We inspect old quarries and tailings ponds for their owners, and too often somebody has to walk onto ground that nobody should walk on. I want a small remote-driven rover with a robot arm and a camera, so that we can look around, pick up samples and set down sensors from a safe distance. We'll build one a year and repair it ourselves, often in a car park, so the arm has to come off with hand tools.

It rides in the van, so keep it under 1 m wide, and aim for 40 kg, because two people lift it out. It should do 0.4 m/s, climb a 20 degree slope with a load on the arm, get over 80 mm stones and clear 150 mm ones under its belly. It runs on 24 V like our other kit, for 45 minutes of hard work on a charge. The arm should carry 2 kg, tool included, anywhere it can reach, and pick things off the ground 600 mm from the body. Our grippers fit an ISO 9409-1-31.5-4-M5 flange. The operator must see all round, and see the tool at work. Expect dust, and a shower now and then. There must be a stop button on the rover and a stop by radio, and if power fails on a slope nothing may roll away or drop.

Parts and outside work should stay under 20,000 euros. Our workshop has a mill, a lathe, saws, a press brake, TIG and a couple of desktop printers. We have regular suppliers for castings, mouldings, powder printing, laser and waterjet cutting, gears, coating, anodising and circuit boards.

The designer's answer:

**What the ground and the load ask**

The mass decides most of the loads. My parts add up to about 47 kg, not 40, so I size at 49 kg with the payload: 480 N, or 240 N a side. A 20 degree slope needs 480 x sin 20 = 164 N of push. Wheel grip I take as 0.6.

Four wheels on a rigid frame lift one wheel on every stone. Tracks grip well, but they are heavy and hard to mend in a car park. I choose six wheels on rockers and bogies, which keep all six down without springs. Front and middle axles are 377 mm apart, so an 80 mm stone under one tilts the bogie 12 degrees. It has 30 each way, and the rocker 20. The body hangs with its floor 220 mm above ground at the rear edge, the lowest point.

Steering the four corner wheels would need four more drives. Skidding needs none. If two thirds of the weight scrubs sideways 0.38 m from the middle, turning takes 0.6 x 320 x 0.38 = 73 N m. At the wheels' 0.383 m from the centre line that is 32 N, or 2.5 N m, for each wheel.

**Wheels that hold without power**

A gearmotor beside each leg adds width and another gearbox to seal. A direct-drive hub motor fits inside the 160 mm drum. It is heavier, which I accept. At 5 N m rated it pushes 62 N. Nose uphill the front and middle wheels go light and slip before that, but by my estimate all six together still climb 27 degrees. At 60 rpm the rover does 0.5 m/s. Each motor has a 6 N m spring-applied brake, and with no current these hold the rover on about 29 degrees.

The drums are sintered PA12 with 24 zigzag grousers. Three keys drive each drum and three screws hold it, so a worn one comes off without touching the motor.

**Keeping the body level between two rockers**

The body must take the mean angle of the rockers. A beam across the lid would do that, but the arm swings there. Two half-shafts and three mitre gears in a closed box do it inside the body. With the arm stretched and loaded each shaft holds about 35 N m. Two 6 mm dowels at 19 mm radius carry this from hub to inner knee plate: 35 / (2 x 0.019) = 920 N each, or 38 MPa in the 4 mm plate. Hub and plate are reamed together and stay a pair.

The legs are 35 x 2 mm square 6061 tube, since skidding bends them sideways nearly as hard as weight bends them upright. Just past the knee plates the long leg sees 78 N m upright and, as the load acts at the ground and outboard, 71 sideways. On a section modulus of 2,750 mm3 that is 54 MPa. Knee plates and fork straps are laser-cut 7075.

The bogies join two tubes at odd angles round a pivot. Welded, they would need a jig of their own. At two a year I sinter them.

**An arm that can reach the ground**

Standing on the lid, the shoulder pitch joint would be 675 mm up even at the rear edge, and the arm from there to its flange is 664 mm long. It would not touch the ground, and even with a 100 mm gripper it would fall far short of 600 mm from the body. Bolted to the rear wall, the same joint is 293 mm up. With the flange facing down, upper arm and forearm (537 mm) reach out 510 mm, so the flange meets the ground about 750 mm behind the body. The price is weight at the back, so the battery goes to the front.

Six axes use two sizes of joint. Steel strain wave gears in all six would eat too much of the 20,000 euros, so I take polymer sets.

- J1 and J2: 2 kg at 0.664 m is 13 N m, and the arm's own weight adds about 16. That makes 29, against 25 rated and 50 peak.
- J3: about 14 N m against 25. J4: 3 N m with the wrist bent, against 25.
- J5: 3 N m with the load centred at the flange, against 3.5. J6 carries only what sits off its axis, also against 3.5.

The large motor gives 0.5 x 70 = 35 N m before losses, so it reaches the gear's 25 if losses stay under 28%. The large slewing rings take 150 N m of tilting, and the overhang at the wall is about 52. Every rotor has a brake: 0.6 x 70 = 42 N m in the large joints and 6 in the small.

The link shells are sintered PA12, because moulds make no sense for one arm a year. One large shell serves three times and one small shell twice. Nylon creeps under a screw head, so link screws clamp through brass limiters. The joint housings are aluminium, since they carry the motor's heat out and hold the bearing seats.

The base stands on the 8 mm rear wall with six M6 bolts at 76 mm radius. At 6 kN each their friction holds 6 x 6,000 x 0.15 x 0.076 = 410 N m, against J1's peak of 50. Eight M8 bolts tie the wall to the frame.

**Frame, skin and eyes**

A bolted profile frame would need brackets at every corner. I weld posts and rails from one section, 25 x 2 mm tube, and cut their holes afterwards so that distortion doesn't matter. The skin is 2 mm 5052, laser-cut and powder-coated, with one bend, in the lid.

A pan-tilt dome camera stands on a bracket at the front right corner, the centre of its ball 111 mm above the lid, so it looks along the deck to the arm. A stereo camera on the lid looks ahead. A small fixed camera on the rear wall, 155 mm to the right of the arm's axis, looks down at the tool.

**Power, stops and leads**

With all wheels at peak the rover draws 57 A, so the main fuse is 70 A and the contactor 100 A. A lost link or a radio stop ramps the drives down and closes the brakes. The button on the right side, 535 mm ahead of the arm's wall, also opens the contactor half a second later.

The arm's leads run through hollow rotor shafts, inside a 9 mm tube that keeps them off the spinning part. Wheel cables run along the legs, with slack at each pivot, and enter the body through glands behind the pivot plates.

**Putting it together**

Frame first, then rivet nuts, differential, floor and electronics. Panels, camera and rear wall follow, then the arm from its base outward. The rockers slide onto their shafts with the bogies in place, and their outer plates go on last, so that the shaft centres them. Wheels and lid finish it. To take the arm off, lift the lid, undo two plugs through the rear wall's window and remove six bolts.

**Check against the brief**

- Width under 1 m: met, 890 mm over the drums.
- 40 kg: missed, about 47 by estimate, before stronger joints. Hub motors are the main cause: with their brakes the six weigh 10 kg. For the lift the arm must come off, one person holding it while the other undoes the bolts; the rest is to be weighed against the 40, and the buyer has yet to say whether a lift in two parts will do. As these bolts then come out on every trip, which would wear out threads in the aluminium wall, they turn in steel wire inserts.
- 0.4 m/s: met on paper, 0.5.
- 20 degree slope: the torque is there; grip on loose ground is to be tested. With the arm out, I estimate only 18 N on each front wheel nose uphill, so the computer stops at 25 degrees. Against tipping it must also keep the arm drawn in on slopes, driving or standing; how far at which angle is to be worked out and tried on a ramp.
- 80 mm stones: suspension travel met; the climb is to be tested. 150 mm under the belly: met, 220.
- 45 minutes at 24 V: to be tested. Wheels at rated torque take 300 W, their brakes 36, the arm 192 and the logic 64, together 592 W. With 20 Ah, 480 Wh / 592 W = 49 minutes, which is thin for an ageing battery. So it has 25 Ah, for about 0.8 kg more: 61 minutes when new, and at 80% still 49.
- 2 kg anywhere: missed. J1 and J2 work above their rating at full level stretch, and J5 does with a level wrist once the load's centre is over 25 mm beyond the flange. Short moves are within peak, and at rest the brakes relieve the motors, but not the gears. A load centred 100 mm beyond the flange asks 29 + 2 = 31 N m of J1 and J2, and 3 + 2 = 5 of J5. The arm's weight is an estimate and stronger joints add to it, so their gears and motors must be rated a tenth higher, for 34 and 5.5.
- Ground 600 mm from the body: met at the rear, about 750. Tool flange: met in its sizes, but it is closed and no lead reaches it, so a powered gripper needs a cable along the outside of the arm or a battery of its own.
- View all round: to be tested. Pan turns 350 degrees, and the lens has to cover the last 10. Tool at work: met on paper. 600 mm behind the body, the lid's rear edge hides from the dome camera whatever is lower than about 280 mm. The camera on the rear wall has its lens 320 mm up, looks 25 degrees down and takes in 55 degrees from top to bottom. At that distance it sees everything from the ground to about 340 mm.
- Stops, and nothing moving without power: met on paper (29 degrees against 20 at the wheels, 42 N m against 31 at the shoulder, 6 against 5 at J5); to be proved on a slope.
- Dust and showers: to be tested. The dome drains itself, but the body has 1 mm gaps beside the pivot plates, a 0.5 mm one in front of the computer, beside the dome camera's plate, and a cable slit in the lid. Silicone is to close the gaps once the panels are on, and foam round the cables to fill the slit, but it is still no sealed box. The wrist's two shells have nine open 4.5 mm vents each, which need membranes to keep water off the joint drivers. None of these seals is in the model yet.
- Arm off with hand tools: met. Hex keys undo the lid's four screws and the six M6 bolts, and the two plugs unscrew by hand.
- 20,000 euros: not costed, and to be costed with the stronger joints before I order. Polymer gears, repeated shells, sintering without moulds and a single frame tube serve it.

The arm's limit on slopes and the stronger joints hold up the release. The model that follows has neither yet.

design.py (build123d, millimetres) builds the pieces and their assembly, and ends with product, the parts list, where each made piece names the folder of its shop programs. Part 1 of 5:

FILE: design.py
"""Prototype: a six-wheeled rocker-bogie rover with a six-axis arm at its rear and a pan-tilt camera at its front."""

import math
from types import SimpleNamespace

from build123d import *


# Body. Its frame has the origin on the rocker axis, x to the rear and z up.
PIVOT_HEIGHT, NOSE_UP = 330, 5
BODY_FRONT, BODY_REAR, BODY_HALF, BODY_BOTTOM, BODY_TOP = -310, 290, 242, -85, 112
SKIN, END_PLATE = 2, 8
EDGE_BREAK = 0.3  # the cut edges of lid, panels, rear wall and long legs are chamfered so much, and drawn square
TUBE, TUBE_WALL = 25, 2
RIVET_HOLE, RIVET_HEAD, RIVET_LENGTH, RIVET_NECK = {4: 6, 8: 11}, {4: 7, 8: 12}, {4: 8, 8: 12}, TUBE_WALL + 1  # flush rivet nuts, as set
FRAME_FRONT, FRAME_REAR, FRAME_HALF = BODY_FRONT + SKIN, BODY_REAR - END_PLATE, BODY_HALF - SKIN
FRAME_BOTTOM, FRAME_TOP = BODY_BOTTOM + SKIN, BODY_TOP - SKIN
FRAME_MID_X, FRAME_MID_Z = (FRAME_FRONT + FRAME_REAR) / 2, (FRAME_BOTTOM + FRAME_TOP) / 2
POST_X, POST_Y = (FRAME_FRONT + TUBE / 2, FRAME_REAR - TUBE / 2), FRAME_HALF - TUBE / 2
RAIL_Z = (FRAME_BOTTOM + TUBE / 2, FRAME_TOP - TUBE / 2)
POST_LENGTH, SIDE_RAIL_LENGTH, CROSS_RAIL_LENGTH = FRAME_TOP - FRAME_BOTTOM, FRAME_REAR - FRAME_FRONT - 2 * TUBE, 2 * (FRAME_HALF - TUBE)
PANEL_GAP = 36  # the side panels stop short of the pivot plate
DECK_SCREW_X, CROSS_DECK_Y, CROSS_SCREW_Y = (-266, -100, 74, 240), (-130, 130), (100, 170)
WALL_BOLT_Y, WALL_BOLT_INSET = (-168, -90, 90, 168), 9  # the rear wall's eight M8, so far inside the rails
STUB_LENGTH, WALL_WINDOW, WALL_POCKET, WALL_POCKET_Y = 24, 116, (114, 90, 5), 155
FRONT_PANEL_END = 112
FLAP_ROOT, FLAP_EDGE, FLAP_ANGLE, FLAP_RADIUS, FLAP_RELIEF, FLAP_SLIT = (-262, 162), (BODY_FRONT, 205), 25, 2, 12, 4
TOOL_CAMERA_AT, TOOL_CAMERA_SCREWS, TOOL_CAMERA_PORT, TOOL_CAMERA_TILT = (155, 25), [(-16, 0), (16, 0)], 16, 20  # y and z on the rear wall
STEREO_X, STEREO_SIZE, STEREO_SCREW_Y, STEREO_PORT_Y = -262, (38, 150, 28), (-22, 22), 45  # screws and port
# Controls: x and z, thread, and the nut that holds them. They are at the front of the far side, 355 to 535 from the arm's wall
CONTROLS = {"Stop button": ((-245, 55), 22, "Switch nut"), "Reset button": ((-165, 55), 16, "Reset nut"),
            "Isolator": ((-115, 55), 22, "Switch nut"), "Aerial": ((-65, 55), 12, "Aerial nut"), "Charge socket": ((-165, 0), 16, "Socket nut")}
CONTROL_PLAY, SWITCH_SCREW_X = 0.3, -52

# Fasteners. Every thread in metal is set with medium threadlocker, except those of the lid's four screws and the arm's six bolts. These come out
# on every trip, and threadlocker could wind the wire inserts out with the bolts. The bolts are tightened to 7 N m each time.
CLEARANCE = {2.5: 2.9, 3: 3.4, 4: 4.5, 5: 5.5, 6: 6.6, 8: 9}
SUNK_HEAD, REAM_STOCK, LEAD_IN, WASHER = {4: 8.96, 6: 13.44, 8: 17.92}, 0.2, 0.4, 1.6
TAP_DRILL = {2.5: 2.05, 3: 2.5, 4: 3.3, 5: 4.2, 6: 5}
PITCH = {2.5: 0.45, 3: 0.5, 4: 0.7, 5: 0.8, 6: 1, 8: 1.25, 12: 1.75}
# Screws through the nylon of arm and bogies bear on brass limiters, and are tightened to 2 N m (M4, 2.5 kN), 4 N m (M5, 4 kN) or 7 N m (M6, 6 kN).
# Their feet of 18, 29 and 38 mm2 then press with 137, 136 and 157 MPa, against a yield of 276 in 6061
LIMITER_BODY, LIMITER_HEAD, LIMITER_RIM, LIMITER_WALL = {4: 7, 5: 8.5, 6: 10}, {4: 8.5, 5: 11, 6: 12}, 1, 2.25
INSERT_LENGTH = 8
WIRE_INSERT = (7.3, 6)  # outside and length; for the arm's M6 bolts, in the rear wall

# Rocker pivots and differential. With the arm stretched and loaded, each half shaft holds 35 N m
PIVOT_PLATE, UPRIGHT, PIVOT_WIDTH = 10, 6, 70
PIVOT_BOTTOM, PIVOT_TOP = FRAME_BOTTOM + TUBE, FRAME_TOP - TUBE
PIVOT_PLATE_SPAN = (PIVOT_BOTTOM + 1, PIVOT_TOP - 1)
PIVOT_SCREWS = [(x, z) for x in (-19, 19) for z in (-44, 72)]
PIVOT_DOWELS, LOCATING_DOWEL = [(x, 43) for x in (-24, 24)], (6, 12)
PIVOT_SLOTS, PIVOT_SLOT = [(-28, z) for z in (25, 60)], (10, 4)
PIVOT_BEARING, PIVOT_BORE, CABLE_HOLE, CABLE_HOLE_Z = (20, 32, 7), 28, 16, -42  # bearing 6804
GLAND_D, GLAND_PITCH, GLAND_THREAD, GLAND_RECESS, GLAND_WAYS = 20, 1.5, 8, (21, 3), (150, 270, 30)
PIVOT_SEAT = FRAME_HALF - PIVOT_PLATE
ROCKER_SWING, ROCKER_STOP_R, ROCKER_STOP_D, ROCKER_STOPS, STOP_PLAY = 20, 22, 6, (0, 180), 0.4
SHAFT_BAR, SHAFT_D, SHAFT_PLAY, SHAFT_START, JOURNAL_END = 22, 20, 0.04, 20, 55
GEAR_MODULE, GEAR_TEETH, GEAR_FACE, GEAR_HUB_R, GEAR_BACK, GEAR_SET_SCREW = 2.5, 24, 12, 20, 41.95, 38.5
DIFF_BOX, DIFF_WALL, DIFF_LENGTH, DIFF_BUSH, DIFF_THREAD = 100, 6, 70, 23, 6
DIFF_Z = PIVOT_BOTTOM + DIFF_BOX / 2
DIFF_PIN_CORE, DIFF_PIN_REAMED = SHAFT_D - 0.3, DIFF_BOX - 0.5  # the reamer stops short of the rail, beside the pin's chamfer
IDLER_SLEEVE = -GEAR_BACK - PIVOT_BOTTOM - DIFF_WALL
GEAR_KEY, HUB_KEY = (6, 20, 31.5, 3.5), (6, 28, 255, 3.5)  # DIN 6885: width, length, middle from the centre line, depth in the shaft
KEYWAY, DIFF_FLANGE, GEAR_SHIM = 12.8, 1.5, 0.5  # shims behind the side gears set the backlash
HUB_D, HUB_NOSE, HUB_SCREW_R, HUB_SCREW_ANGLES, HUB_DOWEL_ANGLES = 56, 4, 19, (90, 210, 330), (0, 180)
CAP_D, CAP_HEIGHT = 26, 6

# Legs. Angles are seen from the near side, from +x toward +z, with the rover on level ground.
LEG, LEG_WALL, LEG_Y, PLATE, PLATE_WIDTH = 35, 2, 292.5, 4, 38
LEG_INNER, LEG_OUTER = LEG_Y - LEG / 2, LEG_Y + LEG / 2
HUB_START = PIVOT_SEAT + PIVOT_BEARING[2]
HUB_LENGTH, SHAFT_END = LEG_INNER - PLATE - HUB_START, LEG_OUTER + PLATE - 0.5
WHEEL_R, FRONT_X, MIDDLE_X, REAR_X = 80, -330, 47, 433
KNEE_RISE, BOGIE_X, BOGIE_Z = 6, -125, 180  # the legs' centre lines meet just above the pivot


def reach(a, b):
    """Length and angle from a to b."""
    return math.dist(a, b), math.degrees(math.atan2(b[1] - a[1], b[0] - a[0]))


KNEE, BOGIE = (0, PIVOT_HEIGHT + KNEE_RISE), (BOGIE_X, BOGIE_Z)
LONG_LEG, LONG_ANGLE = reach(KNEE, (REAR_X, WHEEL_R))
SHORT_LEG, SHORT_ANGLE = reach(KNEE, BOGIE)
FRONT_ARM, FRONT_ANGLE = reach(BOGIE, (FRONT_X, WHEEL_R))
MIDDLE_ARM, MIDDLE_ANGLE = reach(BOGIE, (MIDDLE_X, WHEEL_R))
SCREW_ALONG, SCREW_ACROSS, PLUG_LENGTH, AXLE_END = 24, 20, 38, 19  # every leg joint has the same four M4
LONG_JOINT, STRAP_JOINT, FRONT_JOINT, MIDDLE_JOINT = 97, 138, 80, 150
KNEE_LONG, KNEE_SHORT, STRAP_START = 119, 158, 117
PLUG, PLUG_CHAMFER = LEG - 2 * LEG_WALL - 0.3, 0.8
AXLE_D, AXLE_FLATS, AXLE_HOLE, PLUG_PIN, PLUG_PIN_AT = 12, 10, 12.1, 3, 14
BOGIE_WIDTH, BOGIE_HALF, BOGIE_WALL, LATTICE_WEB, LATTICE_CELL = 40.8, 22, 6, 3, 19
BOGIE_SOCKET = LEG + 0.6  # tube and sintered socket scatter by 0.45 together; the limiters, not the cheeks, stand on the tube
BOGIE_PIN, BOGIE_BUSH, BUSH_FLANGE, FORK_INSIDE, FORK_OUTSIDE = 12, 14, 1, LEG / 2 + PLATE, LEG / 2 + 2 * PLATE
BOGIE_PIN_MIDDLE, BOGIE_SWING, BOGIE_STOP_R, BOGIE_STOP_D, BOGIE_STOP_SEAT = 14, 30, 15.5, 8, 3
SPOKED_WINDOW, BOGIE_TIE, BOGIE_PAD = (41, 17), (43, -16), 11
TIE_AT, MOTOR_PLUG_AT = {"rear": 395, "front": 132}, {"front": 154, "middle": 126, "rear": 424}
CABLE_BIGHTS = ((-40, -28), (-20, -57), (46, -14))  # front, middle and rear wheel cable: x and z of their slack behind the knee
MOTOR_PLUG_LENGTH, MOTOR_PLUG_D, MOTOR_SOCKET_D, MOTOR_PLUG_RISE = 28, 9.6, 11, 6

# Wheels; z runs outward from the leg's outer face
DRUM_START, DRUM_WIDTH, DRUM_CROWN, DRUM_WALL = 11, 124, 4, 3.5
GROUSERS, GROUSER_HEIGHT, GROUSER_WIDTH, STROKES, STROKE_RISE = 24, 3.5, 5, 7, 15
MOTOR_D, MOTOR_COVER, MOTOR_BACK, MOTOR_FACE, COVER_SCREW_R = 132, 13, 17, 64, 56
DISC_FACE, DISC_WINDOW_R = MOTOR_FACE + SKIN, 55
RIM_KEYS, RIM_KEY_D, RIM_PLAY = (30, 150, 270), 5, 0.25
DRUM_RELIEF_R, DRUM_RELIEF, DRUM_RIB = 71, (26, 59), 6
WHEEL_BRAKE_TORQUE, WHEEL_BRAKE_R, WHEEL_BRAKE_DISC = 6, (38, 47), (20.2, 22.2)
LIP_R, LIP, LIP_SCREW_R, LIP_SCREWS, LIP_THREAD = 57, 3, 61.5, (90, 210, 330), 7

# Arm
ARM_Z, BASE_TO_J2, UPPER_ARM, FOREARM, WRIST, CRANK = 10, 252, 240, 297, 127, 30
POSE = dict(j1=0, j2=35, j3=-94, j4=0, j5=-31, j6=0)
ARM_RANGE = dict(j1=(-179, 179), j2=(-140, 80), j3=(-140, 80), j4=(-179, 179), j5=(-95, 95), j6=(-179, 179))
MODULE, FACE_WALL, SPIGOT_WALL, BLEND, FOLDED = 56, 8, 11, 8, 180 - ARM_RANGE["j2"][1] - CRANK
LINK_SCREWS, TIE_SCREWS, TIE_DOWELS = (60, 180, 300), tuple(range(30, 360, 60)), (42, 222)
BRAKE_SCREWS, BOARD_SCREWS, LEAD_ANGLE = (30, 150, 270), (60, 180, 300), 120
# Levels in a joint module, from its output face at z = 0 to its back at -MODULE
SPIGOT, FLANGE, RIM, RACE, SPLINE_TOP, SPLINE, WEB, BOSS, CARRIER, CARRIER_FLOOR = 3, -7, -10, -16.5, -19, -26, -29.5, -33, -48, -49.5
CARRIER_BACK, BRAKE_HUB, BRAKE_DISC, BRAKE_BACK, SHAFT_TIP, TUBE_TIP, DRIVER = -59, -60, (-64.5, -63), -66, -69, -69, -70.5
# Tool flange ISO 9409-1-31.5-4-M5: centring boss 40 h8, recess 20 H7, pin hole 5 H7
TOOL_CIRCLE, TOOL_BOSS, TOOL_HEIGHT, TOOL_RECESS = 31.5, 40, 6, 20
# The two joint sizes. Radii, unless named _d. ear: rows of (height, half width, length toward the socket).
# mouth: the slot that opens each screw tunnel under the ear, as the centres of its ends (toward the socket, height) and its width.
LARGE = SimpleNamespace(
    name="Large", skin=50.5, wall=4, socket=94, collar=8, dome=44, housing=49.5, ring=51.5, band=16, step=47.5, pocket=45.5,
    tie=41, race=37.25, rim_screw=33.25, cup=29, pilot=29, link=37.5, screw_d=5, screw_length=14, dowel_d=6, lead=35,
    stator=30, stack=10, winding=4.5, gap=21.5, rotor=16.5, feet=22, brake=26, disc=18.5, rim_dowels=tuple(range(15, 360, 60)),
    ratio=70, motor_torque=0.5, brake_torque=0.6, rated=25, peak=50, mouth=((34, 15), (61, 19), 9),
    ear=[(8, 34, 70), (19, 45, 81), (30, 50, 86), (42, 49, 86), (52, 44, 80), (59, 36, 70), (63, 25, 55), (65, 10, 32)])
SMALL = SimpleNamespace(
    name="Small", skin=39.5, wall=2.5, socket=WRIST - MODULE - TOOL_HEIGHT, collar=5, dome=34, housing=38.5, ring=40, band=11, step=37, pocket=35,
    tie=31, race=27.25, rim_screw=23.5, cup=18.5, pilot=19, link=28, screw_d=4, screw_length=12, dowel_d=4, lead=25,
    stator=20, stack=8, winding=3.6, gap=12.75, rotor=8.5, feet=14.5, brake=17, disc=12, rim_dowels=(105, 285),
    ratio=50, motor_torque=0.1, brake_torque=0.12, rated=3.5, peak=9, mouth=((34, 12), (39, 14.5), 7),
    ear=[(10, 26, 48), (19, 34, 55), (30, 38.5, 59), (38, 38, 59), (45, 35, 55), (51, 29, 47), (54.5, 20, 36), (56, 8, 20)])
# The fourth joint's flange has the small pilot and screw circle, so that its screws lie in line with the forearm's narrow end
NARROW = SimpleNamespace(**{**vars(LARGE), "pilot": SMALL.pilot, "link": SMALL.link})
LINK_RIB, LINK_RIB_X, LINK_RIB_Y, LINK_RIB_LOW = 8, (30, 72), 17, 5  # inside the large link
WRIST_LAND = ((23, MODULE / 2), (33, 16))  # where the small ear's underside is cut off, short of a feather edge
WRIST_VENTS = [(17, a) for a in range(30, 360, 60)] + [(28, a) for a in (0, 120, 240)]
ROTOR_BEARING, ROTOR_SHOULDER, ROTOR_BORE, CAM_SEAT, MAGNET_SEAT = (15, 24, 5), 17.5, 10, 14, 13  # bearing 6802
CABLE_TUBE, CABLE_TUBE_WALL, LEAD_D, LEAD_PITCH = 9, 1, 2, 2.1
BUS_SOCKET, BUS_SOCKET_AT = (7, 13.5, 6), (7.5, 8)
FLANGE_GAP, FELT, FELT_GROOVE, FELT_LOW = 0.3, 3, 2.3, -5.2  # the felt is squeezed from 3 to 2.6
BASE_HEIGHT = BASE_TO_J2 - LARGE.socket - MODULE
BASE_FLARE = [(90, 7), (76, 20), (62, 43), (54, 72), (LARGE.skin, BASE_HEIGHT)]
BASE_BOLT_R, BASE_BOLTS, BASE_BOX_ANGLE, BASE_BOX = 76, tuple(range(30, 360, 60)), 60, (84, 52, 54)
CONE_LENGTH = FOREARM - LARGE.socket - MODULE - SMALL.socket
CONE_TAPER = [(LARGE.skin, 0), (50.3, 16), (47, 38), (41.5, 62), (SMALL.skin, CONE_LENGTH)]
HALF_UPPER_ARM = UPPER_ARM / 2 / math.cos(math.radians(CRANK))
ELBOW_BEND = (HALF_UPPER_ARM - LARGE.socket) / math.tan(math.radians(CRANK))
FOOT_PLATE, FOOT_PLATE_R, CONTROLLER_SIZE = 4, 86, (70, 50, 26)
BASE_LIMITER, BASE_DOWEL, BASE_DOWELS, FOOT_PLATE_SCREWS = 9, (6, 20), (0, 180), (120, 300)
BASE_DOWEL_FLOAT, FOOT_DOWEL_HOLE = 1.2, 7  # the sintered base's 152 scatters by 0.4, so its second dowel stands in a slot
# The arm's two sockets: circular connectors M12 (IEC 61076-2), L-coded for power and D-coded for Ethernet, in M16 holes
ARM_SOCKETS, ARM_SOCKET_HOLE, ARM_SOCKET_FACE, ARM_SOCKET_TAIL = {"power": (14, 42), "network": (-14, 42)}, 16.2, 10, 13
ARM_PLUG_LENGTH, ARM_PLUG_THREAD = 55, 8.5

# Dome camera; its frame has z on the pan axis, at the body's heights
CAMERA_X, CAMERA_Y, PAN_POSE = -489, 178, 12
FOOT_FACE, FOOT_SIZE, FOOT_Z = FRAME_FRONT - END_PLATE - CAMERA_X, (16, 115, 160), 25
FOOT_SCREWS = [(y, FOOT_Z + z) for y in (-44, 44) for z in (-60, 60)]
NECK_R, NECK_BOTTOM, NECK_TOP, NECK_SCREW_Z, NECK_SCREWS = 27, -25, 45, 39, (60, 180, 300)
BOWL = [(NECK_R + 1, NECK_TOP), (41, 56), (53, 72), (68, 98), (78, 128), (81, 153)]
BOWL_SEAM = BOWL[2]
BALL_Z, BALL_R, BALL_HALF, SKIRT_TOP, CHEEK_IN, CHEEK_OUT = 223, 70, 44, 163, 45, 51
CHEEK_SCREWS = [(x * k, z) for x, z in ((34, -32), (28, 28)) for k in (-1, 1)]
BALL_SCREWS = [(y, z) for y in (-30, 30) for z in (-44, 44)]
DECK_Z, DECK_SCREW_R, DECK_SCREWS, PAN_BEARING = 136, 62, (85, 119, 265, 299), (25, 37, 7)  # bearing 6805
PAN_MODULE, PAN_TEETH, PINION_TEETH, PAN_GEAR_Z, PAN_FACE, PAN_SCREW_R, PAN_SCREWS = 1, 54, 18, 124, 6, 9.5, (30, 150, 270)
PAN_CENTRES, STEPPER_Z, STEPPER_OFFSET, STEPPER_EARS = PAN_MODULE * (PAN_TEETH + PINION_TEETH) / 2, 120, 8, 17.5
# The steppers find their zero at the stops. The pan's lie to the rear and outboard, clear of both the way ahead and the arm
PAN_STOP, PAN_LUG, PAN_STOP_R, TILT_RANGE, TILT_LUG, TILT_LUG_R = 45, 5, (62, 67), (-15, 75), 24, 11
PAN_RANGE, PAN_AHEAD = (PAN_STOP - PAN_POSE - 360 + PAN_LUG, PAN_STOP - PAN_POSE - PAN_LUG), -180 - PAN_POSE
GUTTER_R, GUTTER_FLOOR, GUTTER_TOP, GUTTER_DRAINS, DRAIN_D = 70, 140, 145.5, (40, 90, 140), 3
DRIP_R, DRIP_LOW, SPIGOT_ROOF, DUCT, DUCT_D = (73, 74.8), 142.5, 149.8, ((3, 152.5), (74, 149)), 2.6
BOWL_MARK, LANYARD_LUGS = (48, 240, 65), ((55, 321, 79), (47, 37, 67))  # radius, heading and height
MAIN_BOARD_Z, MAIN_BOARD_SCREW = 84, 30
SLIP_RING_D, SLIP_RING_TOP, SLIP_RING_BOTTOM, SLIP_STUB, SLIP_STUB_END = 12.5, 139.5, 120, (5, 4), 114
STAY_Z, STAY_POSTS = 117, [(36, y) for y in (-8, 8)]
LEAD_LEVEL, LEAD_CHANNEL, SKIRT_LEAD_HOLE, BALL_PLUG, BALL_PLUG_Z = 146.5, 6, 9, (6, 22), -51
DOME_AERIAL, DOME_AERIAL_AT = (12, 30, 1), (62, 225, 119)  # radius, heading and height
TRUNNION_D, TRUNNION_SCREW, TILT_MOTOR_Y, BLOCK_X, BLOCK_SCREW, WINDOW_D, WINDOW_X = 16, 11.5, -31, 12, 27, 44, 63

# Equipment on the floor: middle, size and sockets (x, y on its top)
UNITS = {
    "Computer": ([(-210, 100)], (115, 110, 48), {"power": (45, 40), "net": (45, 15), "can": (45, -40), "usb": (-45, -15),
                                                 "imu": (45, -15), "safety": (20, -40)}),
    "Converter": ([(-70, 165)], (74, 74, 32), {"in": (25, 0), "a": (-25, 20), "b": (-25, -20)}),
    "Network switch": ([(-85, 55)], (62, 110, 26), {"power": (20, 42), "a": (-20, -42), "b": (-20, 42), "c": (20, -14), "d": (-20, -14), "e": (20, 14)}),
    "Radio": ([(-75, -65)], (60, 80, 24), {"net": (-18, -25), "aerial": (18, 25), "dome": (-18, 25)}),
    "Inertial sensor": ([(-70, -160)], (40, 50, 14), {"data": (0, 0)}),
    "Wheel driver": ([(75, 0), (145, 0), (215, 0)], (56, 110, 26),
                     {-1: (-14, -44), 1: (-14, 44), "power": (14, 44), "in": (14, -44), "out": (14, -15)}),
    "Contactor": ([(215, -150)], (56, 72, 52), {"in": (-14, 22), "out": (14, 22), "coil": (14, -22), "mirror": (-14, -22)}),
    "Main fuse": ([(140, -170)], (30, 70, 24), {"in": (0, -22), "out": (0, 22)}),
    "Safety relay": ([(80, -150)], (46, 100, 26), {"power": (12, 36), "outputs": (12, 8), "mirror": (12, -36), "stop": (-12, 36),
                                                   "reset": (-12, 8), "computer": (-12, -36)}),
}
UNIT_SCREW_INSET, SOCKET = 10, (11, 11, 6)
BATTERY_AT, BATTERY_SIZE, CRADLE_WALL, CRADLE_POST = (-195, -100), (150, 180, 98), 3, 99
BATTERY_PORTS = {"plus": (55, -70), "minus": (55, -45), "charge": (55, 60)}
FOAM, FOAM_SQUEEZED = 3, 2
CRADLE_SCREWS = [(x, y) for x in (-55, 55) for y in (-CRADLE_POST, CRADLE_POST)]
BOARD_AT, BOARD_SIZE, BOARD_LIFT = (140, 145), (170, 90, 1.6), 10
BOARD_HOLES = [(x, y) for x in (-80, 0, 80) for y in (-40, 40)]
BOARD_PORTS = {  # screw terminals along both long edges, and four M5 studs
    "coil": (-68, 36), "relay": (-55, 36), "stop": (-42, 36), "converter": (-24, 36),
    "minus": (12, 28), "battery": (30, 28), "feed": (48, 28), "drives": (66, 28),
    "front": (-55, -36), "middle": (-22, -36), "rear": (22, -36), "arm": (55, -36)}

X, Y, Z = Vector(1, 0, 0), Vector(0, 1, 0), Vector(0, 0, 1)
UP, DOWN = (Align.CENTER, Align.CENTER, Align.MIN), (Align.CENTER, Align.CENTER, Align.MAX)
ONWARD = (Align.MIN, Align.CENTER)
SIDES = (-1, 1)


# ---------------------------------------------------------------- features

def at(point=(0, 0, 0), out=Z, x=None):
    """A place whose z points out of a face."""
    return Location(Plane(origin=point, x_dir=x, z_dir=out))


def polar(r, angle):
    return r * math.cos(math.radians(angle)), r * math.sin(math.radians(angle))


def around(r, angles, z=0, out=Z):
    return [at((*polar(r, a), z), out) for a in angles]


def on(points, z=0, out=Z):
    return [at((*p, z), out) for p in points]


def four(middle):
    """The screws of a leg joint."""
    return [(middle + u * SCREW_ALONG / 2, v * SCREW_ACROSS / 2) for u in SIDES for v in SIDES]


def bore(places, d, depth):
    with Locations(*places):
        Cylinder(d / 2, depth, align=DOWN, mode=Mode.SUBTRACT)


def boss(places, d, height):
    with Locations(*places):
        Cylinder(d / 2, height, align=UP)


def block(size, point=(0, 0, 0), mode=Mode.ADD):
    with Locations(point):
        Box(*size, align=UP, mode=mode)


def blind_thread(places, d, depth):
    bore(places, d, depth)
    bore(places, TAP_DRILL[d], depth + 3 * PITCH[d])


def dowel_hole(places, d, depth, drilled):
    """Reamed as deep as the pin goes, and drilled further."""
    bore(places, d, depth)
    bore(places, round(d - REAM_STOCK, 1), drilled)


def countersink(places, d, head):
    with Locations(*places):
        Cone(d / 2, head / 2, (head - d) / 2, align=DOWN, mode=Mode.SUBTRACT)


def broken(points):
    """A profile whose corners (r, z, chamfer) are chamfered."""
    out = []
    for k, (r, z, *size) in enumerate(points):
        for near in (points[k - 1], points[(k + 1) % len(points)]) if size else ():
            share = size[0] / math.dist((r, z), near[:2])
            out.append((r + (near[0] - r) * share, z + (near[1] - z) * share))
        out += [] if size else [(r, z)]
    return out


def section(points, curve=()):
    """Half a section about z: straight through points, then back along a smooth curve."""
    with BuildSketch(Plane.XZ) as half:
        if curve:
            with BuildLine():
                Polyline(curve[-1], *points, curve[0])
                Spline(*curve)
            make_face()
        else:
            Polygon(*broken(points), align=None)
    return half.sketch


def turned(points, curve=()):
    with BuildPart() as piece:
        revolve(section(points, curve), Axis.Z)
    return piece.part


def ring(inner, outer, low, high, edge=0):
    size = (edge,) if edge else ()
    return [(inner, low, *size), (outer, low, *size), (outer, high, *size), (inner, high, *size)]


def circles(points, d):
    with Locations(*points):
        Circle(d / 2, mode=Mode.SUBTRACT)


def span(x0, x1, y0, y1):
    with Locations(((x0 + x1) / 2, (y0 + y1) / 2)):
        Rectangle(x1 - x0, y1 - y0)


def stop_slot(r, middle, swing, pin):
    """The arc slot in which a stop pin swings."""
    half = swing - math.degrees(STOP_PLAY / 2 / r)
    with BuildSketch() as slot:
        SlotArc(Edge.make_circle(r, start_angle=middle - half, end_angle=middle + half), pin + STOP_PLAY)
    return slot.sketch


def sector(inner, outer, middle, angle):
    with BuildSketch() as shape:
        Circle(outer)
        circles([(0, 0)], 2 * inner)
        Polygon((0, 0), *[polar(2 * outer, middle + k * angle / 2) for k in (-1, 0, 1)], align=None, mode=Mode.INTERSECT)
    return shape.sketch


def two_flats(d, across):
    with BuildSketch() as shape:
        Circle(d / 2)
        Rectangle(d, across, mode=Mode.INTERSECT)
    return shape.sketch


def flank(module, teeth, backlash, count=5):
    """(radius, half angle) up one involute flank, from root to tip."""
    pitch = module * teeth / 2
    base, root, tip = pitch * math.cos(math.radians(20)), pitch - 1.25 * module, pitch + module
    involute = lambda r: math.tan(a := math.acos(base / r)) - a
    half = (math.pi * module / 2 - backlash) / 2 / pitch + involute(pitch)
    start = max(base, root)
    radii = [start + (tip - start) * k / (count - 1) for k in range(count)]
    return [(root, half)] * (root < base) + [(r, half - involute(r)) for r in radii]


def spur_outline(module, teeth, backlash=0.15):
    side = flank(module, teeth, backlash, 4)
    tooth = [(r, -a) for r, a in side] + side[::-1]
    with BuildSketch() as gear:
        Polygon(*[polar(r, math.degrees(a) + 360 * k / teeth) for k in range(teeth) for r, a in tooth], align=None)
    return gear.sketch


# ---------------------------------------------------------------- standard parts

HEX_KEY = {2.5: 2, 3: 2.5, 4: 3, 5: 4, 6: 5, 8: 6}


def shank(d, length):
    return [(0, -length), (0.38 * d, -length), (d / 2, 0.12 * d - length)]


def hexagon(across, z):
    with BuildSketch(Plane.XY.offset(z)) as shape:
        RegularPolygon(across / 2, 6, major_radius=False)
    return shape.sketch


def make_cap_screw(d, length):
    head = {2.5: 4.5, 3: 5.5, 4: 7, 5: 8.5, 6: 10}[d] / 2
    with BuildPart() as screw:
        revolve(section([*shank(d, length), (d / 2, 0), (head, 0), (head, d, d / 10), (0, d)]), Axis.Z)
        extrude(hexagon(HEX_KEY[d], d), -0.55 * d, mode=Mode.SUBTRACT)
    return screw.part


def make_button_screw(d, length):
    head, height, key = {3: 2.85, 4: 3.8, 5: 4.75, 6: 5.25}[d], 0.55 * d, {3: 2, 4: 2.5, 5: 3, 6: 4}[d]
    with BuildPart() as screw:
        crown = [(0.4 * d, height), (0.75 * head, 0.66 * height), (head, 0.15 * height)]
        revolve(section([(head, 0), (d / 2, 0), *shank(d, length)[::-1], (0, height)], crown), Axis.Z)
        extrude(hexagon(key, height), -0.35 * d, mode=Mode.SUBTRACT)
    return screw.part


def make_countersunk_screw(d, length):
    with BuildPart() as screw:
        revolve(section([*shank(d, length), (d / 2, -0.62 * d), (1.12 * d, 0), (0, 0)]), Axis.Z)
        extrude(hexagon(HEX_KEY[d] - 1, 0), -0.44 * d, mode=Mode.SUBTRACT)
    return screw.part


def make_set_screw(d, length):
    with BuildPart() as screw:
        revolve(section([*shank(d, length), (d / 2, 0), (0, 0)]), Axis.Z)
        extrude(hexagon(d / 2, 0), -0.6 * d, mode=Mode.SUBTRACT)
    return screw.part


def make_tapping_screw(d, length):
    head, height = 0.945 * d, 0.83 * d
    with BuildPart() as screw:
        revolve(section([(0, -length), (0.1 * d, -length), (d / 2, 0.8 * d - length), (d / 2, 0), (head, 0), (head, height, 0.33 * d),
                         (0, height)]), Axis.Z)
        for size in ((d, 0.2 * d), (0.2 * d, d)):
            block((*size, height), (0, 0, height / 2), Mode.SUBTRACT)
    return screw.part


def make_nut(d, across, height):
    with BuildPart() as nut:
        extrude(hexagon(across, 0), height)
        revolve(section([(d / 2, 0), (0.58 * across, 0, 0.08 * across), (0.58 * across, height, 0.08 * across), (d / 2, height)]), Axis.Z,
                mode=Mode.INTERSECT)
    return nut.part


def make_washer(hole, outside, thick):
    return turned(ring(hole / 2, outside / 2, 0, thick))


def make_rivet_nut(d):
    """Its collar is upset behind the tube's wall."""
    r, head, neck, end = RIVET_HOLE[d] / 2, RIVET_HEAD[d] / 2, -RIVET_NECK, -RIVET_LENGTH[d]
    return turned([(d / 2 + 0.35, 0), (d / 2 + 0.35, neck), (d / 2, neck), (d / 2, end), (r, end, 0.4), (r, neck), (4 * r / 3, neck),
                   (4 * r / 3, -TUBE_WALL), (r, -TUBE_WALL), (r, r - head), (head, 0)])


def make_cable_gland():
    """Body, insert and dome nut; the thread points down."""
    with BuildPart() as gland:
        revolve(section([(7, -GLAND_THREAD), (GLAND_D / 2, -GLAND_THREAD, 0.8), (GLAND_D / 2, 0), (10.6, 0), (10.6, 21), (12, 21),
                         (12, 27, 3), (0, 27), (0, 15), (7, 15)]), Axis.Z)
        for z, height in ((0, 6.5), (10, 11)):
            extrude(hexagon(25, z), height)
        bore([at((0, 0, 15))], 14, 15)
        bore(around(3.2, GLAND_WAYS, 27), 5.1, 12)
    return gland.part


def make_dowel(d, length):
    return turned([(0, 0), (d / 2, 0, d / 10), (d / 2, length, d / 10), (0, length)])


def make_insert(d):
    return turned(ring(d / 2, d / 2 + 0.5, -INSERT_LENGTH, 0))


def make_wire_insert():
    """A steel thread for a bolt that often comes out"""
    return turned(ring(3, WIRE_INSERT[0] / 2, -WIRE_INSERT[1], 0))


def headed_insert_size(d):
    """Body and head."""
    return d + 2, LIMITER_BODY[d] + 0.5


def make_headed_insert(d):
    """Its head lies flush and takes the whole foot of a limiter"""
    body, head = (size / 2 for size in headed_insert_size(d))
    return turned([(d / 2, -INSERT_LENGTH), (body, -INSERT_LENGTH, 0.3), (body, -LIMITER_RIM), (head, -LIMITER_RIM), (head, 0), (d / 2, 0)])


def make_limiter(d, length):
    """The screw's preload goes through it, metal to metal; the nylon under its head bears only the load, 12.5 MPa at the first joint."""
    hole, body, head = d / 2 + 0.15, LIMITER_BODY[d] / 2, LIMITER_HEAD[d] / 2
    return turned([(hole, 0), (body, 0, 0.2), (body, length - LIMITER_RIM), (head, length - LIMITER_RIM), (head, length), (hole, length)])


def screw_seat(j):
    """From a face to the head of its link screw: the limiter's length."""
    return j.screw_length - 6


def make_inner_ring(size):
    d, outside, width = size
    return turned(ring(d / 2, d / 2 + 0.16 * (outside - d), 0, width))


def make_outer_ring(size):
    d, outside, width = size
    inner = d / 2 + 0.16 * (outside - d) + 0.2
    return turned([(inner, 0), (outside / 2, 0, 0.3), (outside / 2, width, 0.3), (inner, width)])


def make_key(size):
    with BuildPart() as key:
        with BuildSketch():
            SlotOverall(size[1], size[0])
        extrude(amount=size[0])
    return key.part


def make_flanged_bush(d, outside, length, flange, thick):
    """The flange lies on z = 0 and the sleeve points down."""
    return turned([(d / 2, -length), (outside / 2, -length, 0.4), (outside / 2, 0), (flange / 2, 0), (flange / 2, thick),
                   (d / 2, thick, 0.4)])


# ---------------------------------------------------------------- frame and panels

POST_HOLES = [at(way * TUBE / 2 + Z * (z - FRAME_MID_Z), way) for way in (X, Y) for z in RAIL_Z]
SIDE_RAIL_HOLES = [*[at((x - FRAME_MID_X, 0, k * TUBE / 2), Z * k) for x in DECK_SCREW_X for k in SIDES],
                   at((SWITCH_SCREW_X - FRAME_MID_X, TUBE / 2, 0), Y)]
CROSS_RAIL_HOLES = [at((TUBE / 2, -y, 0), X) for y in CROSS_SCREW_Y]
STUB_HOLE = at((TUBE / 2, 0, WALL_BOLT_INSET), X)
CROSS_DECK_HOLES = [at((0, y, -TUBE / 2), -Z) for y in CROSS_DECK_Y]


def square_tube(plane, size, wall, start, end):
    with BuildSketch(plane.offset(start)) as shape:
        Rectangle(size, size)
        Rectangle(size - 2 * wall, size - 2 * wall, mode=Mode.SUBTRACT)
    extrude(shape.sketch, end - start, dir=plane.z_dir)


def rivet_holes(places, d=4):
    bore(places, RIVET_HOLE[d], TUBE_WALL)
    countersink(places, RIVET_HOLE[d], RIVET_HEAD[d])


def make_post():
    with BuildPart() as post:
        square_tube(Plane.XY, TUBE, TUBE_WALL, -POST_LENGTH / 2, POST_LENGTH / 2)
        rivet_holes(POST_HOLES)
    return post.part


def make_side_rail():
    with BuildPart() as rail:
        square_tube(Plane.YZ, TUBE, TUBE_WALL, -SIDE_RAIL_LENGTH / 2, SIDE_RAIL_LENGTH / 2)
        rivet_holes(SIDE_RAIL_HOLES)
    return rail.part


def make_cross_rail():
    with BuildPart() as rail:
        square_tube(Plane.ZX, TUBE, TUBE_WALL, -CROSS_RAIL_LENGTH / 2, CROSS_RAIL_LENGTH / 2)
        rivet_holes(CROSS_RAIL_HOLES + CROSS_DECK_HOLES)
    return rail.part


def make_wall_stub():
    """Stands on a rear rail, at z = 0, and takes one of the rear wall's bolts"""
    with BuildPart() as stub:
        square_tube(Plane.XY, TUBE, TUBE_WALL, 0, STUB_LENGTH)
        rivet_holes([STUB_HOLE], 8)
    return stub.part


def make_upright():
    with BuildPart() as upright:
        with BuildSketch():
            span(-PIVOT_WIDTH / 2, PIVOT_WIDTH / 2, PIVOT_BOTTOM, PIVOT_TOP)
            circles([(0, 0)], PIVOT_BORE)
            circles([(0, CABLE_HOLE_Z)], GLAND_D)
            circles(PIVOT_SCREWS, 5)
            circles(PIVOT_DOWELS, LOCATING_DOWEL[0])
        extrude(amount=UPRIGHT)
    return upright.part


PIVOT_DOWEL_DEPTH = LOCATING_DOWEL[1] - UPRIGHT + 0.5


def make_pivot_plate():
    """The bearing's seat opens toward the upright, at z = 0."""
    with BuildPart() as plate:
        with BuildSketch():
            span(-PIVOT_WIDTH / 2, PIVOT_WIDTH / 2, *PIVOT_PLATE_SPAN)
            circles([(0, 0)], PIVOT_BORE)
            circles([(0, CABLE_HOLE_Z)], CABLE_HOLE)
            circles(PIVOT_SCREWS, CLEARANCE[5])
            with Locations(*PIVOT_SLOTS):
                SlotOverall(*PIVOT_SLOT, rotation=90, mode=Mode.SUBTRACT)
            for angle in ROCKER_STOPS:
                add(stop_slot(ROCKER_STOP_R, angle, ROCKER_SWING, ROCKER_STOP_D), mode=Mode.SUBTRACT)
        extrude(amount=PIVOT_PLATE)
        bore([at(out=-Z)], *PIVOT_BEARING[1:])
        bore(on([(0, CABLE_HOLE_Z)], 0, -Z), *GLAND_RECESS)
        dowel_hole(on(PIVOT_DOWELS, 0, -Z), LOCATING_DOWEL[0], PIVOT_DOWEL_DEPTH, PIVOT_DOWEL_DEPTH + 1)
        countersink([at(out=-Z)], PIVOT_BEARING[1], PIVOT_BEARING[1] + 2 * LEAD_IN)
    return plate.part


SWITCH_SCREWS = [(SWITCH_SCREW_X, z) for z in RAIL_Z]


def side_panel(x0, x1, post, switches=False):
    with BuildPart() as panel:
        with BuildSketch():
            span(x0, x1, BODY_BOTTOM, FRAME_TOP)
            circles([(post, z) for z in RAIL_Z], CLEARANCE[4])
            if switches:
                circles(SWITCH_SCREWS, CLEARANCE[4])
                for place, thread, _ in CONTROLS.values():
                    circles([place], thread + CONTROL_PLAY)
        extrude(amount=SKIN)
    return panel.part


def make_front_side_panel():
    return side_panel(BODY_FRONT, -PANEL_GAP, POST_X[0])


def make_rear_side_panel():
    return side_panel(PANEL_GAP, BODY_REAR, POST_X[1])


def make_switch_panel():
    return side_panel(BODY_FRONT, -PANEL_GAP, POST_X[0], switches=True)


SIDE_SCREWS = [(x, z) for x in POST_X for z in RAIL_Z]
# The end walls are drawn with the body's y along x and its z along y.
FRONT_SCREWS = [(y, z) for y in (-POST_Y, CROSS_SCREW_Y[0]) for z in RAIL_Z]
CAMERA_PLATE_SCREWS = [(y, z) for y in (CROSS_SCREW_Y[1], POST_Y) for z in RAIL_Z]
REAR_SCREWS = [(k * POST_Y, z) for k in SIDES for z in RAIL_Z]
WALL_BOLTS = [(y, z) for y in WALL_BOLT_Y for z in (PIVOT_BOTTOM + WALL_BOLT_INSET, PIVOT_TOP - WALL_BOLT_INSET)]
ARM_BOLTS, ARM_DOWELS = ([(u, ARM_Z + v) for u, v in (polar(BASE_BOLT_R, a) for a in angles)] for angles in (BASE_BOLTS, BASE_DOWELS))


def make_front_panel():
    with BuildPart() as panel:
        with BuildSketch():
            span(-FRAME_HALF, FRONT_PANEL_END, BODY_BOTTOM, FRAME_TOP)
            circles(FRONT_SCREWS, CLEARANCE[4])
        extrude(amount=SKIN)
    return panel.part


def make_camera_plate():
    with BuildPart() as plate:
        with BuildSketch():
            span(FRONT_PANEL_END + 0.5, FRAME_HALF, BODY_BOTTOM, FRAME_TOP)
            circles(CAMERA_PLATE_SCREWS, CLEARANCE[4])
            circles([(CAMERA_Y + y, z) for y, z in FOOT_SCREWS], 6)
        extrude(amount=END_PLATE)
        countersink(on(CAMERA_PLATE_SCREWS, 0, -Z), CLEARANCE[4], SUNK_HEAD[4])
    return plate.part


def wall_pockets():
    with BuildSketch() as pockets:
        with Locations(*[(k * WALL_POCKET_Y, FRAME_MID_Z) for k in SIDES]):
            RectangleRounded(*WALL_POCKET[:2], 10)
    return pockets.sketch


def rear_wall_blank():
    """The arm's foot plate covers the window, through which its plugs are reached from inside the body"""
    with BuildPart() as wall:
        with BuildSketch():
            span(-FRAME_HALF, FRAME_HALF, BODY_BOTTOM, FRAME_TOP)
            circles(REAR_SCREWS, CLEARANCE[4])
            circles(WALL_BOLTS, CLEARANCE[8])
            circles(ARM_BOLTS, WIRE_INSERT[0])
            circles(shifted(TOOL_CAMERA_SCREWS, TOOL_CAMERA_AT), CLEARANCE[4])
            circles([TOOL_CAMERA_AT], TOOL_CAMERA_PORT)  # under the tool camera's foot
            circles(ARM_DOWELS, BASE_DOWEL[0])
            circles([(0, ARM_Z)], WALL_WINDOW)
        extrude(amount=END_PLATE)
    return wall.part


def make_rear_wall():
    with BuildPart() as wall:
        add(rear_wall_blank())
        extrude(wall_pockets(), WALL_POCKET[2], mode=Mode.SUBTRACT)
        countersink(on(REAR_SCREWS, END_PLATE), CLEARANCE[4], SUNK_HEAD[4])
        countersink(on(WALL_BOLTS, END_PLATE), CLEARANCE[8], SUNK_HEAD[8])
    return wall.part


LID_SCREWS = [(x, k * POST_Y) for x in (DECK_SCREW_X[0], DECK_SCREW_X[-1]) for k in SIDES]
STEREO_SCREWS = [(STEREO_X, y) for y in STEREO_SCREW_Y]


FOLD, FLAP_K = at((*FLAP_ROOT, 0), Z, Vector(FLAP_EDGE) - Vector(FLAP_ROOT)), 0.38  # x along the flap's bend, y toward its tip


def lid_blank():
    with BuildPart() as blank:
        with BuildSketch() as outline:
            span(BODY_FRONT, BODY_REAR, -BODY_HALF, BODY_HALF)
            fillet(outline.vertices(), SKIN)
            with Locations(FLAP_ROOT):
                Rectangle(FLAP_ROOT[0] - BODY_FRONT, FLAP_SLIT, align=(Align.MAX, Align.MAX), mode=Mode.SUBTRACT)
            circles([FLAP_ROOT], FLAP_RELIEF)  # wide enough for the brake's die
            circles(LID_SCREWS, CLEARANCE[4])
            circles(STEREO_SCREWS, CLEARANCE[3])
            circles([(STEREO_X, STEREO_PORT_Y)], 14)  # under the stereo camera
        extrude(amount=SKIN)
    return blank.part


def make_lid():
    """A corner beside the slit is bent up over the dome camera's cable."""
    blank, half = lid_blank(), math.radians(FLAP_ANGLE) * (FLAP_RADIUS + FLAP_K * SKIN) / 2
    axis = Axis((0, -half, SKIN + FLAP_RADIUS), X).located(FOLD)
    flap, tip = (min(blank.split(Plane(FOLD * at((0, y, 0), Y))), key=lambda s: s.volume) for y in (-half, half))
    with BuildPart() as lid:
        add(blank)
        add(flap, mode=Mode.SUBTRACT)
        revolve(flap.faces().sort_by(Axis((0, 0, 0), Y).located(FOLD))[0], axis, FLAP_ANGLE)
        split(bisect_by=Plane.YZ.offset(BODY_FRONT))
        add(tip.translate(Plane(FOLD).y_dir * -2 * half).rotate(axis, FLAP_ANGLE))
    return lid.part


def unit_screws(size):
    return [(0, k * (size[1] / 2 - UNIT_SCREW_INSET)) for k in SIDES]


def shifted(points, by):
    return [(by[0] + x, by[1] + y) for x, y in points]


FLOOR_SCREWS = [(x, k * POST_Y) for x in DECK_SCREW_X for k in SIDES] + [(x, y) for x in (POST_X[0], 0, POST_X[1]) for y in CROSS_DECK_Y]


def make_floor():
    with BuildPart() as floor:
        with BuildSketch():
            span(FRAME_FRONT, FRAME_REAR, -FRAME_HALF, FRAME_HALF)
            circles(FLOOR_SCREWS + shifted(CRADLE_SCREWS, BATTERY_AT), CLEARANCE[4])
            circles([p for places, size, _ in UNITS.values() for place in places for p in shifted(unit_screws(size), place)], CLEARANCE[4])
            circles(shifted(BOARD_HOLES, BOARD_AT), 4.2)  # for self-clinching standoffs
        extrude(amount=SKIN)
    return floor.part


# ---------------------------------------------------------------- differential

DIFF_BUSH_HOLES = [at((0, k * DIFF_BOX / 2, -DIFF_Z), Y * k) for k in SIDES]
DIFF_PIN_HOLE = at((0, 0, DIFF_BOX / 2))
DIFF_COVER_SCREWS = [(k * (DIFF_BOX - DIFF_WALL) / 2, 0) for k in SIDES]
DIFF_COVER_HOLES = [at((k * DIFF_LENGTH / 2, y, z), X * k) for k in SIDES for y, z in DIFF_COVER_SCREWS]

def make_differential_housing():
    with BuildPart() as housing:
        square_tube(Plane.YZ, DIFF_BOX, DIFF_WALL, -DIFF_LENGTH / 2, DIFF_LENGTH / 2)
        bore(DIFF_BUSH_HOLES, DIFF_BUSH, DIFF_WALL)
        bore([DIFF_PIN_HOLE], DIFF_PIN_CORE, DIFF_BOX)
        bore([DIFF_PIN_HOLE], SHAFT_D, DIFF_PIN_REAMED)
        blind_thread(DIFF_COVER_HOLES, 3, DIFF_THREAD)
    return housing.part


def make_differential_cover():
    """Keeps the grease in, and sand, cables and fingers out."""
    with BuildPart() as cover:
        with BuildSketch():
            RectangleRounded(DIFF_BOX + 2 * SKIN, DIFF_BOX + 2 * SKIN, 3)
            circles(DIFF_COVER_SCREWS, CLEARANCE[3])
        extrude(amount=SKIN)
    return cover.part


def mitre_gear(keyed):
    """Straight bevel teeth, run in grease; the cone's apex is the origin and the hub points to +z. A tooth stands on -y."""
    pitch, lean = GEAR_MODULE * GEAR_TEETH / 2, math.sqrt(0.5)
    cone = pitch / lean
    toe = 1 - GEAR_FACE / cone

    def heel(r):
        """Radius and height of a point on the back cone."""
        return pitch + (r - cone) * lean, pitch - (r - cone) * lean

    side = flank(GEAR_MODULE, GEAR_TEETH / lean, 0.12, 4)
    side = [(side[0][0] - 0.5, side[0][1]), *side[1:]]
    tooth = [Vector(*polar(heel(r)[0], math.degrees(a / lean) - 90), heel(r)[1]) for r, a in [(r, -a) for r, a in side] + side[::-1]]
    mid = Vector(0, -pitch, pitch)
    flat = [p * (mid.dot(mid) / p.dot(mid)) for p in tooth]
    root, under = heel(cone - 1.25 * GEAR_MODULE), heel(cone - 3 * GEAR_MODULE)
    hole = SHAFT_D / 2 + (0 if keyed else 0.05)
    with BuildPart() as gear:
        revolve(section([(hole, root[1] * toe), (root[0] * toe, root[1] * toe), root, under, (GEAR_HUB_R, under[1]),
                         (GEAR_HUB_R, GEAR_BACK, 0.5), (hole, GEAR_BACK, 0.5)]), Axis.Z)
        with PolarLocations(0, GEAR_TEETH):
            add(Solid.make_loft([Wire.make_polygon([p * k for p in flat]) for k in (toe + 0.01, 0.99)], ruled=True))
        if keyed:
            block((GEAR_KEY[0], KEYWAY, GEAR_BACK), (0, -KEYWAY / 2, 0), Mode.SUBTRACT)
            bore([at((GEAR_HUB_R, 0, GEAR_SET_SCREW), X)], 5, 12)
    return gear.part


def make_side_gear():
    return mitre_gear(True)


def make_idler_gear():
    return mitre_gear(False)


IDLER_PIN_R = SHAFT_D / 2 + 0.015
IDLER_PIN_PROFILE = [(0, 0), (IDLER_PIN_R, 0, 0.8), (IDLER_PIN_R, DIFF_BOX, 0.5), (0, DIFF_BOX)]
IDLER_SLEEVE_PROFILE = ring(SHAFT_D / 2 + 0.1, 15, 0, IDLER_SLEEVE - 0.1, 0.4)
SLIP = (SHAFT_D - SHAFT_PLAY) / 2
SHAFT_PROFILE = [
    (0, SHAFT_START), (SLIP, SHAFT_START, 0.8), (SLIP, JOURNAL_END),
    (SHAFT_BAR / 2, JOURNAL_END), (SHAFT_BAR / 2, PIVOT_SEAT), (SHAFT_D / 2, PIVOT_SEAT), (SHAFT_D / 2, HUB_START), (SLIP, HUB_START + 1),
    (SLIP, SHAFT_END, 0.5), (0, SHAFT_END)]
SHAFT_THREAD = 15
HUB_PROFILE = [(SHAFT_D / 2, 0, 0.4), (11.5, 0), (11.5, HUB_NOSE), (HUB_D / 2, HUB_NOSE, 0.8), (HUB_D / 2, HUB_LENGTH, 0.8),
               (SHAFT_D / 2, HUB_LENGTH, 0.4)]
HUB_DOWEL_DEPTH, HUB_DOWEL_CORE = LOCATING_DOWEL[1] - PLATE, LOCATING_DOWEL[0] - REAM_STOCK
HUB_DOWEL_DRILLED, DRILL_POINT = HUB_DOWEL_DEPTH + 1, 0.3 * HUB_DOWEL_CORE
HUB_THREAD, HUB_PIN_HOLE, HUB_PIN_DEPTH = 12, ROCKER_STOP_D - 0.03, 13  # an undersize reamer, for a press fit
SPACER_PROFILE = ring(SHAFT_D / 2 + 0.05, CAP_D / 2, 0, LEG, 0.4)
CAP_PROFILE = [(CLEARANCE[6] / 2, 0), (CAP_D / 2, 0, 0.3), (CAP_D / 2, CAP_HEIGHT, 1), (SUNK_HEAD[6] / 2, CAP_HEIGHT),
               (CLEARANCE[6] / 2, CAP_HEIGHT - (SUNK_HEAD[6] - CLEARANCE[6]) / 2)]


def make_idler_pin():
    """Stands on the cross rail. Its top end is knurled, and tapped for a puller."""
    with BuildPart() as pin:
        revolve(section(IDLER_PIN_PROFILE), Axis.Z)
        blind_thread([at((0, 0, DIFF_BOX))], 6, SHAFT_THREAD)
    return pin.part


def make_idler_sleeve():
    """Carries the idler's thrust."""
    return turned(IDLER_SLEEVE_PROFILE)


def key_place(size):
    return at((0, size[3] - SHAFT_D / 2, size[2]), -Y, Z)


def make_half_shaft():
    with BuildPart() as shaft:
        revolve(section(SHAFT_PROFILE), Axis.Z)
        for size in (GEAR_KEY, HUB_KEY):
            add(key_place(size) * make_key(size), mode=Mode.SUBTRACT)
        blind_thread([at((0, 0, SHAFT_END))], 6, SHAFT_THREAD)
    return shaft.part


def make_rocker_hub():
    """Two dowels take its 35 N m to the knee plate: 920 N each, 38 MPa in the plate. Their holes are reamed through both, screwed together."""
    with BuildPart() as hub:
        revolve(section(HUB_PROFILE), Axis.Z)
        block((HUB_KEY[0], KEYWAY, HUB_LENGTH), (0, -KEYWAY / 2, 0), Mode.SUBTRACT)
        blind_thread(around(HUB_SCREW_R, HUB_SCREW_ANGLES, HUB_LENGTH), 5, HUB_THREAD)
        dowel_hole(around(HUB_SCREW_R, HUB_DOWEL_ANGLES, HUB_LENGTH), HUB_PIN_HOLE, HUB_DOWEL_DEPTH, HUB_DOWEL_DRILLED)
        with Locations(*around(HUB_SCREW_R, HUB_DOWEL_ANGLES, HUB_LENGTH - HUB_DOWEL_DRILLED)):
            Cone(0, HUB_DOWEL_CORE / 2, DRILL_POINT, align=DOWN, mode=Mode.SUBTRACT)
        dowel_hole(around(ROCKER_STOP_R, ROCKER_STOPS, HUB_NOSE, -Z), HUB_PIN_HOLE, HUB_PIN_DEPTH, HUB_PIN_DEPTH + 1)
    return hub.part


def make_knee_spacer():
    return turned(SPACER_PROFILE)


def make_shaft_cap():
    return turned(CAP_PROFILE)


# ---------------------------------------------------------------- rockers and bogies

def along(angle, points, origin=(0, KNEE_RISE)):
    """Points given along and across a leg."""
    return [tuple((Pos(*origin) * Rot(0, 0, angle) * Pos(*p)).position)[:2] for p in points]


HUB_SCREWS, HUB_DOWELS = ([polar(HUB_SCREW_R, a - NOSE_UP) for a in angles] for angles in (HUB_SCREW_ANGLES, HUB_DOWEL_ANGLES))
STRAP_SCREWS_ON_KNEE = along(SHORT_ANGLE, four(STRAP_JOINT))
STRAP_EYE, STRAP_PIN = (SHORT_LEG, 0), (SHORT_LEG - BOGIE_STOP_R, 0)


def knee_plate(inner):
    """The inner plate is dowelled to the hub and clears the shaft; the outer one is centred by the shaft."""
    half, spread = PLATE_WIDTH / 2, (LONG_ANGLE - SHORT_ANGLE) / 2
    mitre = half / math.tan(math.radians(spread))
    corners = along(LONG_ANGLE, [(-mitre, half), (KNEE_LONG, half), (KNEE_LONG, -half), (mitre, -half)]) + along(SHORT_ANGLE,
            [(KNEE_SHORT, half), (KNEE_SHORT, -half)])
    with BuildPart() as plate:
        with BuildSketch() as outline:
            Polygon(*corners[::-1], align=None)
            for corner, radius in zip(corners, (14, 3, 3, 20, 8, 8)):
                fillet(outline.vertices().sort_by_distance((*corner, 0))[0], radius)
            circles([(0, 0)], SHAFT_D + 1 if inner else SHAFT_D)
            circles(along(LONG_ANGLE, four(LONG_JOINT)), CLEARANCE[4])
            circles(STRAP_SCREWS_ON_KNEE, 4)
            if inner:
                circles(HUB_SCREWS, CLEARANCE[5])
                circles(HUB_DOWELS, LOCATING_DOWEL[0])
        extrude(amount=PLATE)
    return plate.part


def make_outer_knee_plate():
    return knee_plate(False)


def make_inner_knee_plate():
    return knee_plate(True)


def make_fork_strap():
    """Its inner face, with the seat of the stop pin, is z = 0."""
    with BuildPart() as strap:
        with BuildSketch() as outline:
            span(STRAP_START, SHORT_LEG, -PLATE_WIDTH / 2, PLATE_WIDTH / 2)
            fillet(outline.vertices().group_by(Axis.X)[0], 5)
            with Locations((SHORT_LEG, 0)):
                Circle(PLATE_WIDTH / 2)
            circles([STRAP_EYE], BOGIE_BUSH)
            circles(four(STRAP_JOINT), CLEARANCE[4])
        extrude(amount=PLATE)
        bore(on([STRAP_PIN], 0, -Z), BOGIE_STOP_D + 0.1, BOGIE_STOP_SEAT)
    return strap.part


def leg_tube(joint, axle):
    with BuildPart() as tube:
        square_tube(Plane.YZ, LEG, LEG_WALL, joint - PLUG_LENGTH / 2, axle + AXLE_END)
        bore(on(four(joint), LEG / 2), CLEARANCE[4], LEG)
        bore(on([(axle, 0)], LEG / 2), AXLE_HOLE, LEG)
        bore(on([(axle + PLUG_PIN_AT, 0)], LEG / 2), PLUG_PIN, LEG)
    return tube.part


def make_long_leg():
    return leg_tube(LONG_JOINT, LONG_LEG)


def make_front_strut():
    return leg_tube(FRONT_JOINT, FRONT_ARM)


def make_middle_strut():
    return leg_tube(MIDDLE_JOINT, MIDDLE_ARM)


AXLE_PLUG_INSET, AXLE_SLOT, PLUG_BORE, PLUG_THREAD = 15, (17, AXLE_FLATS + 0.1, 4.4), 12, 12


def make_leg_plug():
    """Takes the four screws of a leg joint from both sides. It is pushed flush with the tube's end and bonded"""
    with BuildPart() as plug:
        Box(PLUG_LENGTH, PLUG, PLUG)
        chamfer(plug.edges().filter_by(Axis.Z), PLUG_CHAMFER)
        chamfer(plug.faces().filter_by(Axis.Z).edges(), PLUG_CHAMFER)
        bore(on(four(0), PLUG / 2), TAP_DRILL[4], PLUG)
        bore(on(four(0), PLUG / 2) + on(four(0), -PLUG / 2, -Z), 4, PLUG_THREAD)
        bore(on([(0, 0)], PLUG / 2), PLUG_BORE, PLUG)
    return plug.part


def make_axle_plug():
    """Closes a tube's end, where a pin keeps it, and holds the motor's axle by its flats."""
    with BuildPart() as plug:
        with BuildSketch() as outline:
            span(-AXLE_PLUG_INSET, AXLE_END, -PLUG / 2, PLUG / 2)
            chamfer(outline.vertices(), PLUG_CHAMFER)
        extrude(amount=PLUG / 2, both=True)
        chamfer(plug.faces().filter_by(Axis.Z).edges(), PLUG_CHAMFER)
        with BuildSketch():
            RectangleRounded(*AXLE_SLOT)
            with Locations((PLUG_PIN_AT, 0)):
                Circle(PLUG_PIN / 2)
        extrude(amount=PLUG / 2, both=True, mode=Mode.SUBTRACT)
    return plug.part


def make_spring_pin():
    return turned(ring(PLUG_PIN / 2 - 0.6, PLUG_PIN / 2, -LEG, 0, 0.2))


def lattice(columns, rows, width, height):
    """Four triangular windows round a cross in each cell."""
    with BuildSketch() as cells:
        with Locations(*[(x, y) for x in columns for y in rows]):
            for turn in range(4):
                w, h = (width, height) if turn % 2 else (height, width)
                radius = w * h / 2 / (w + math.hypot(w, h))
                keep, middle = 1 - LATTICE_WEB / 2 / radius, Vector(h / 2 - radius, 0)
                corners = [middle + (Vector(p) - middle) * keep for p in ((0, 0), (h / 2, -w / 2), (h / 2, w / 2))]
                Polygon(*[p.rotate(Axis.Z, 90 * turn) for p in corners], align=None)
    return cells.sketch


BOGIE_SCREW_SEAT = LEG / 2 + screw_seat(SMALL)
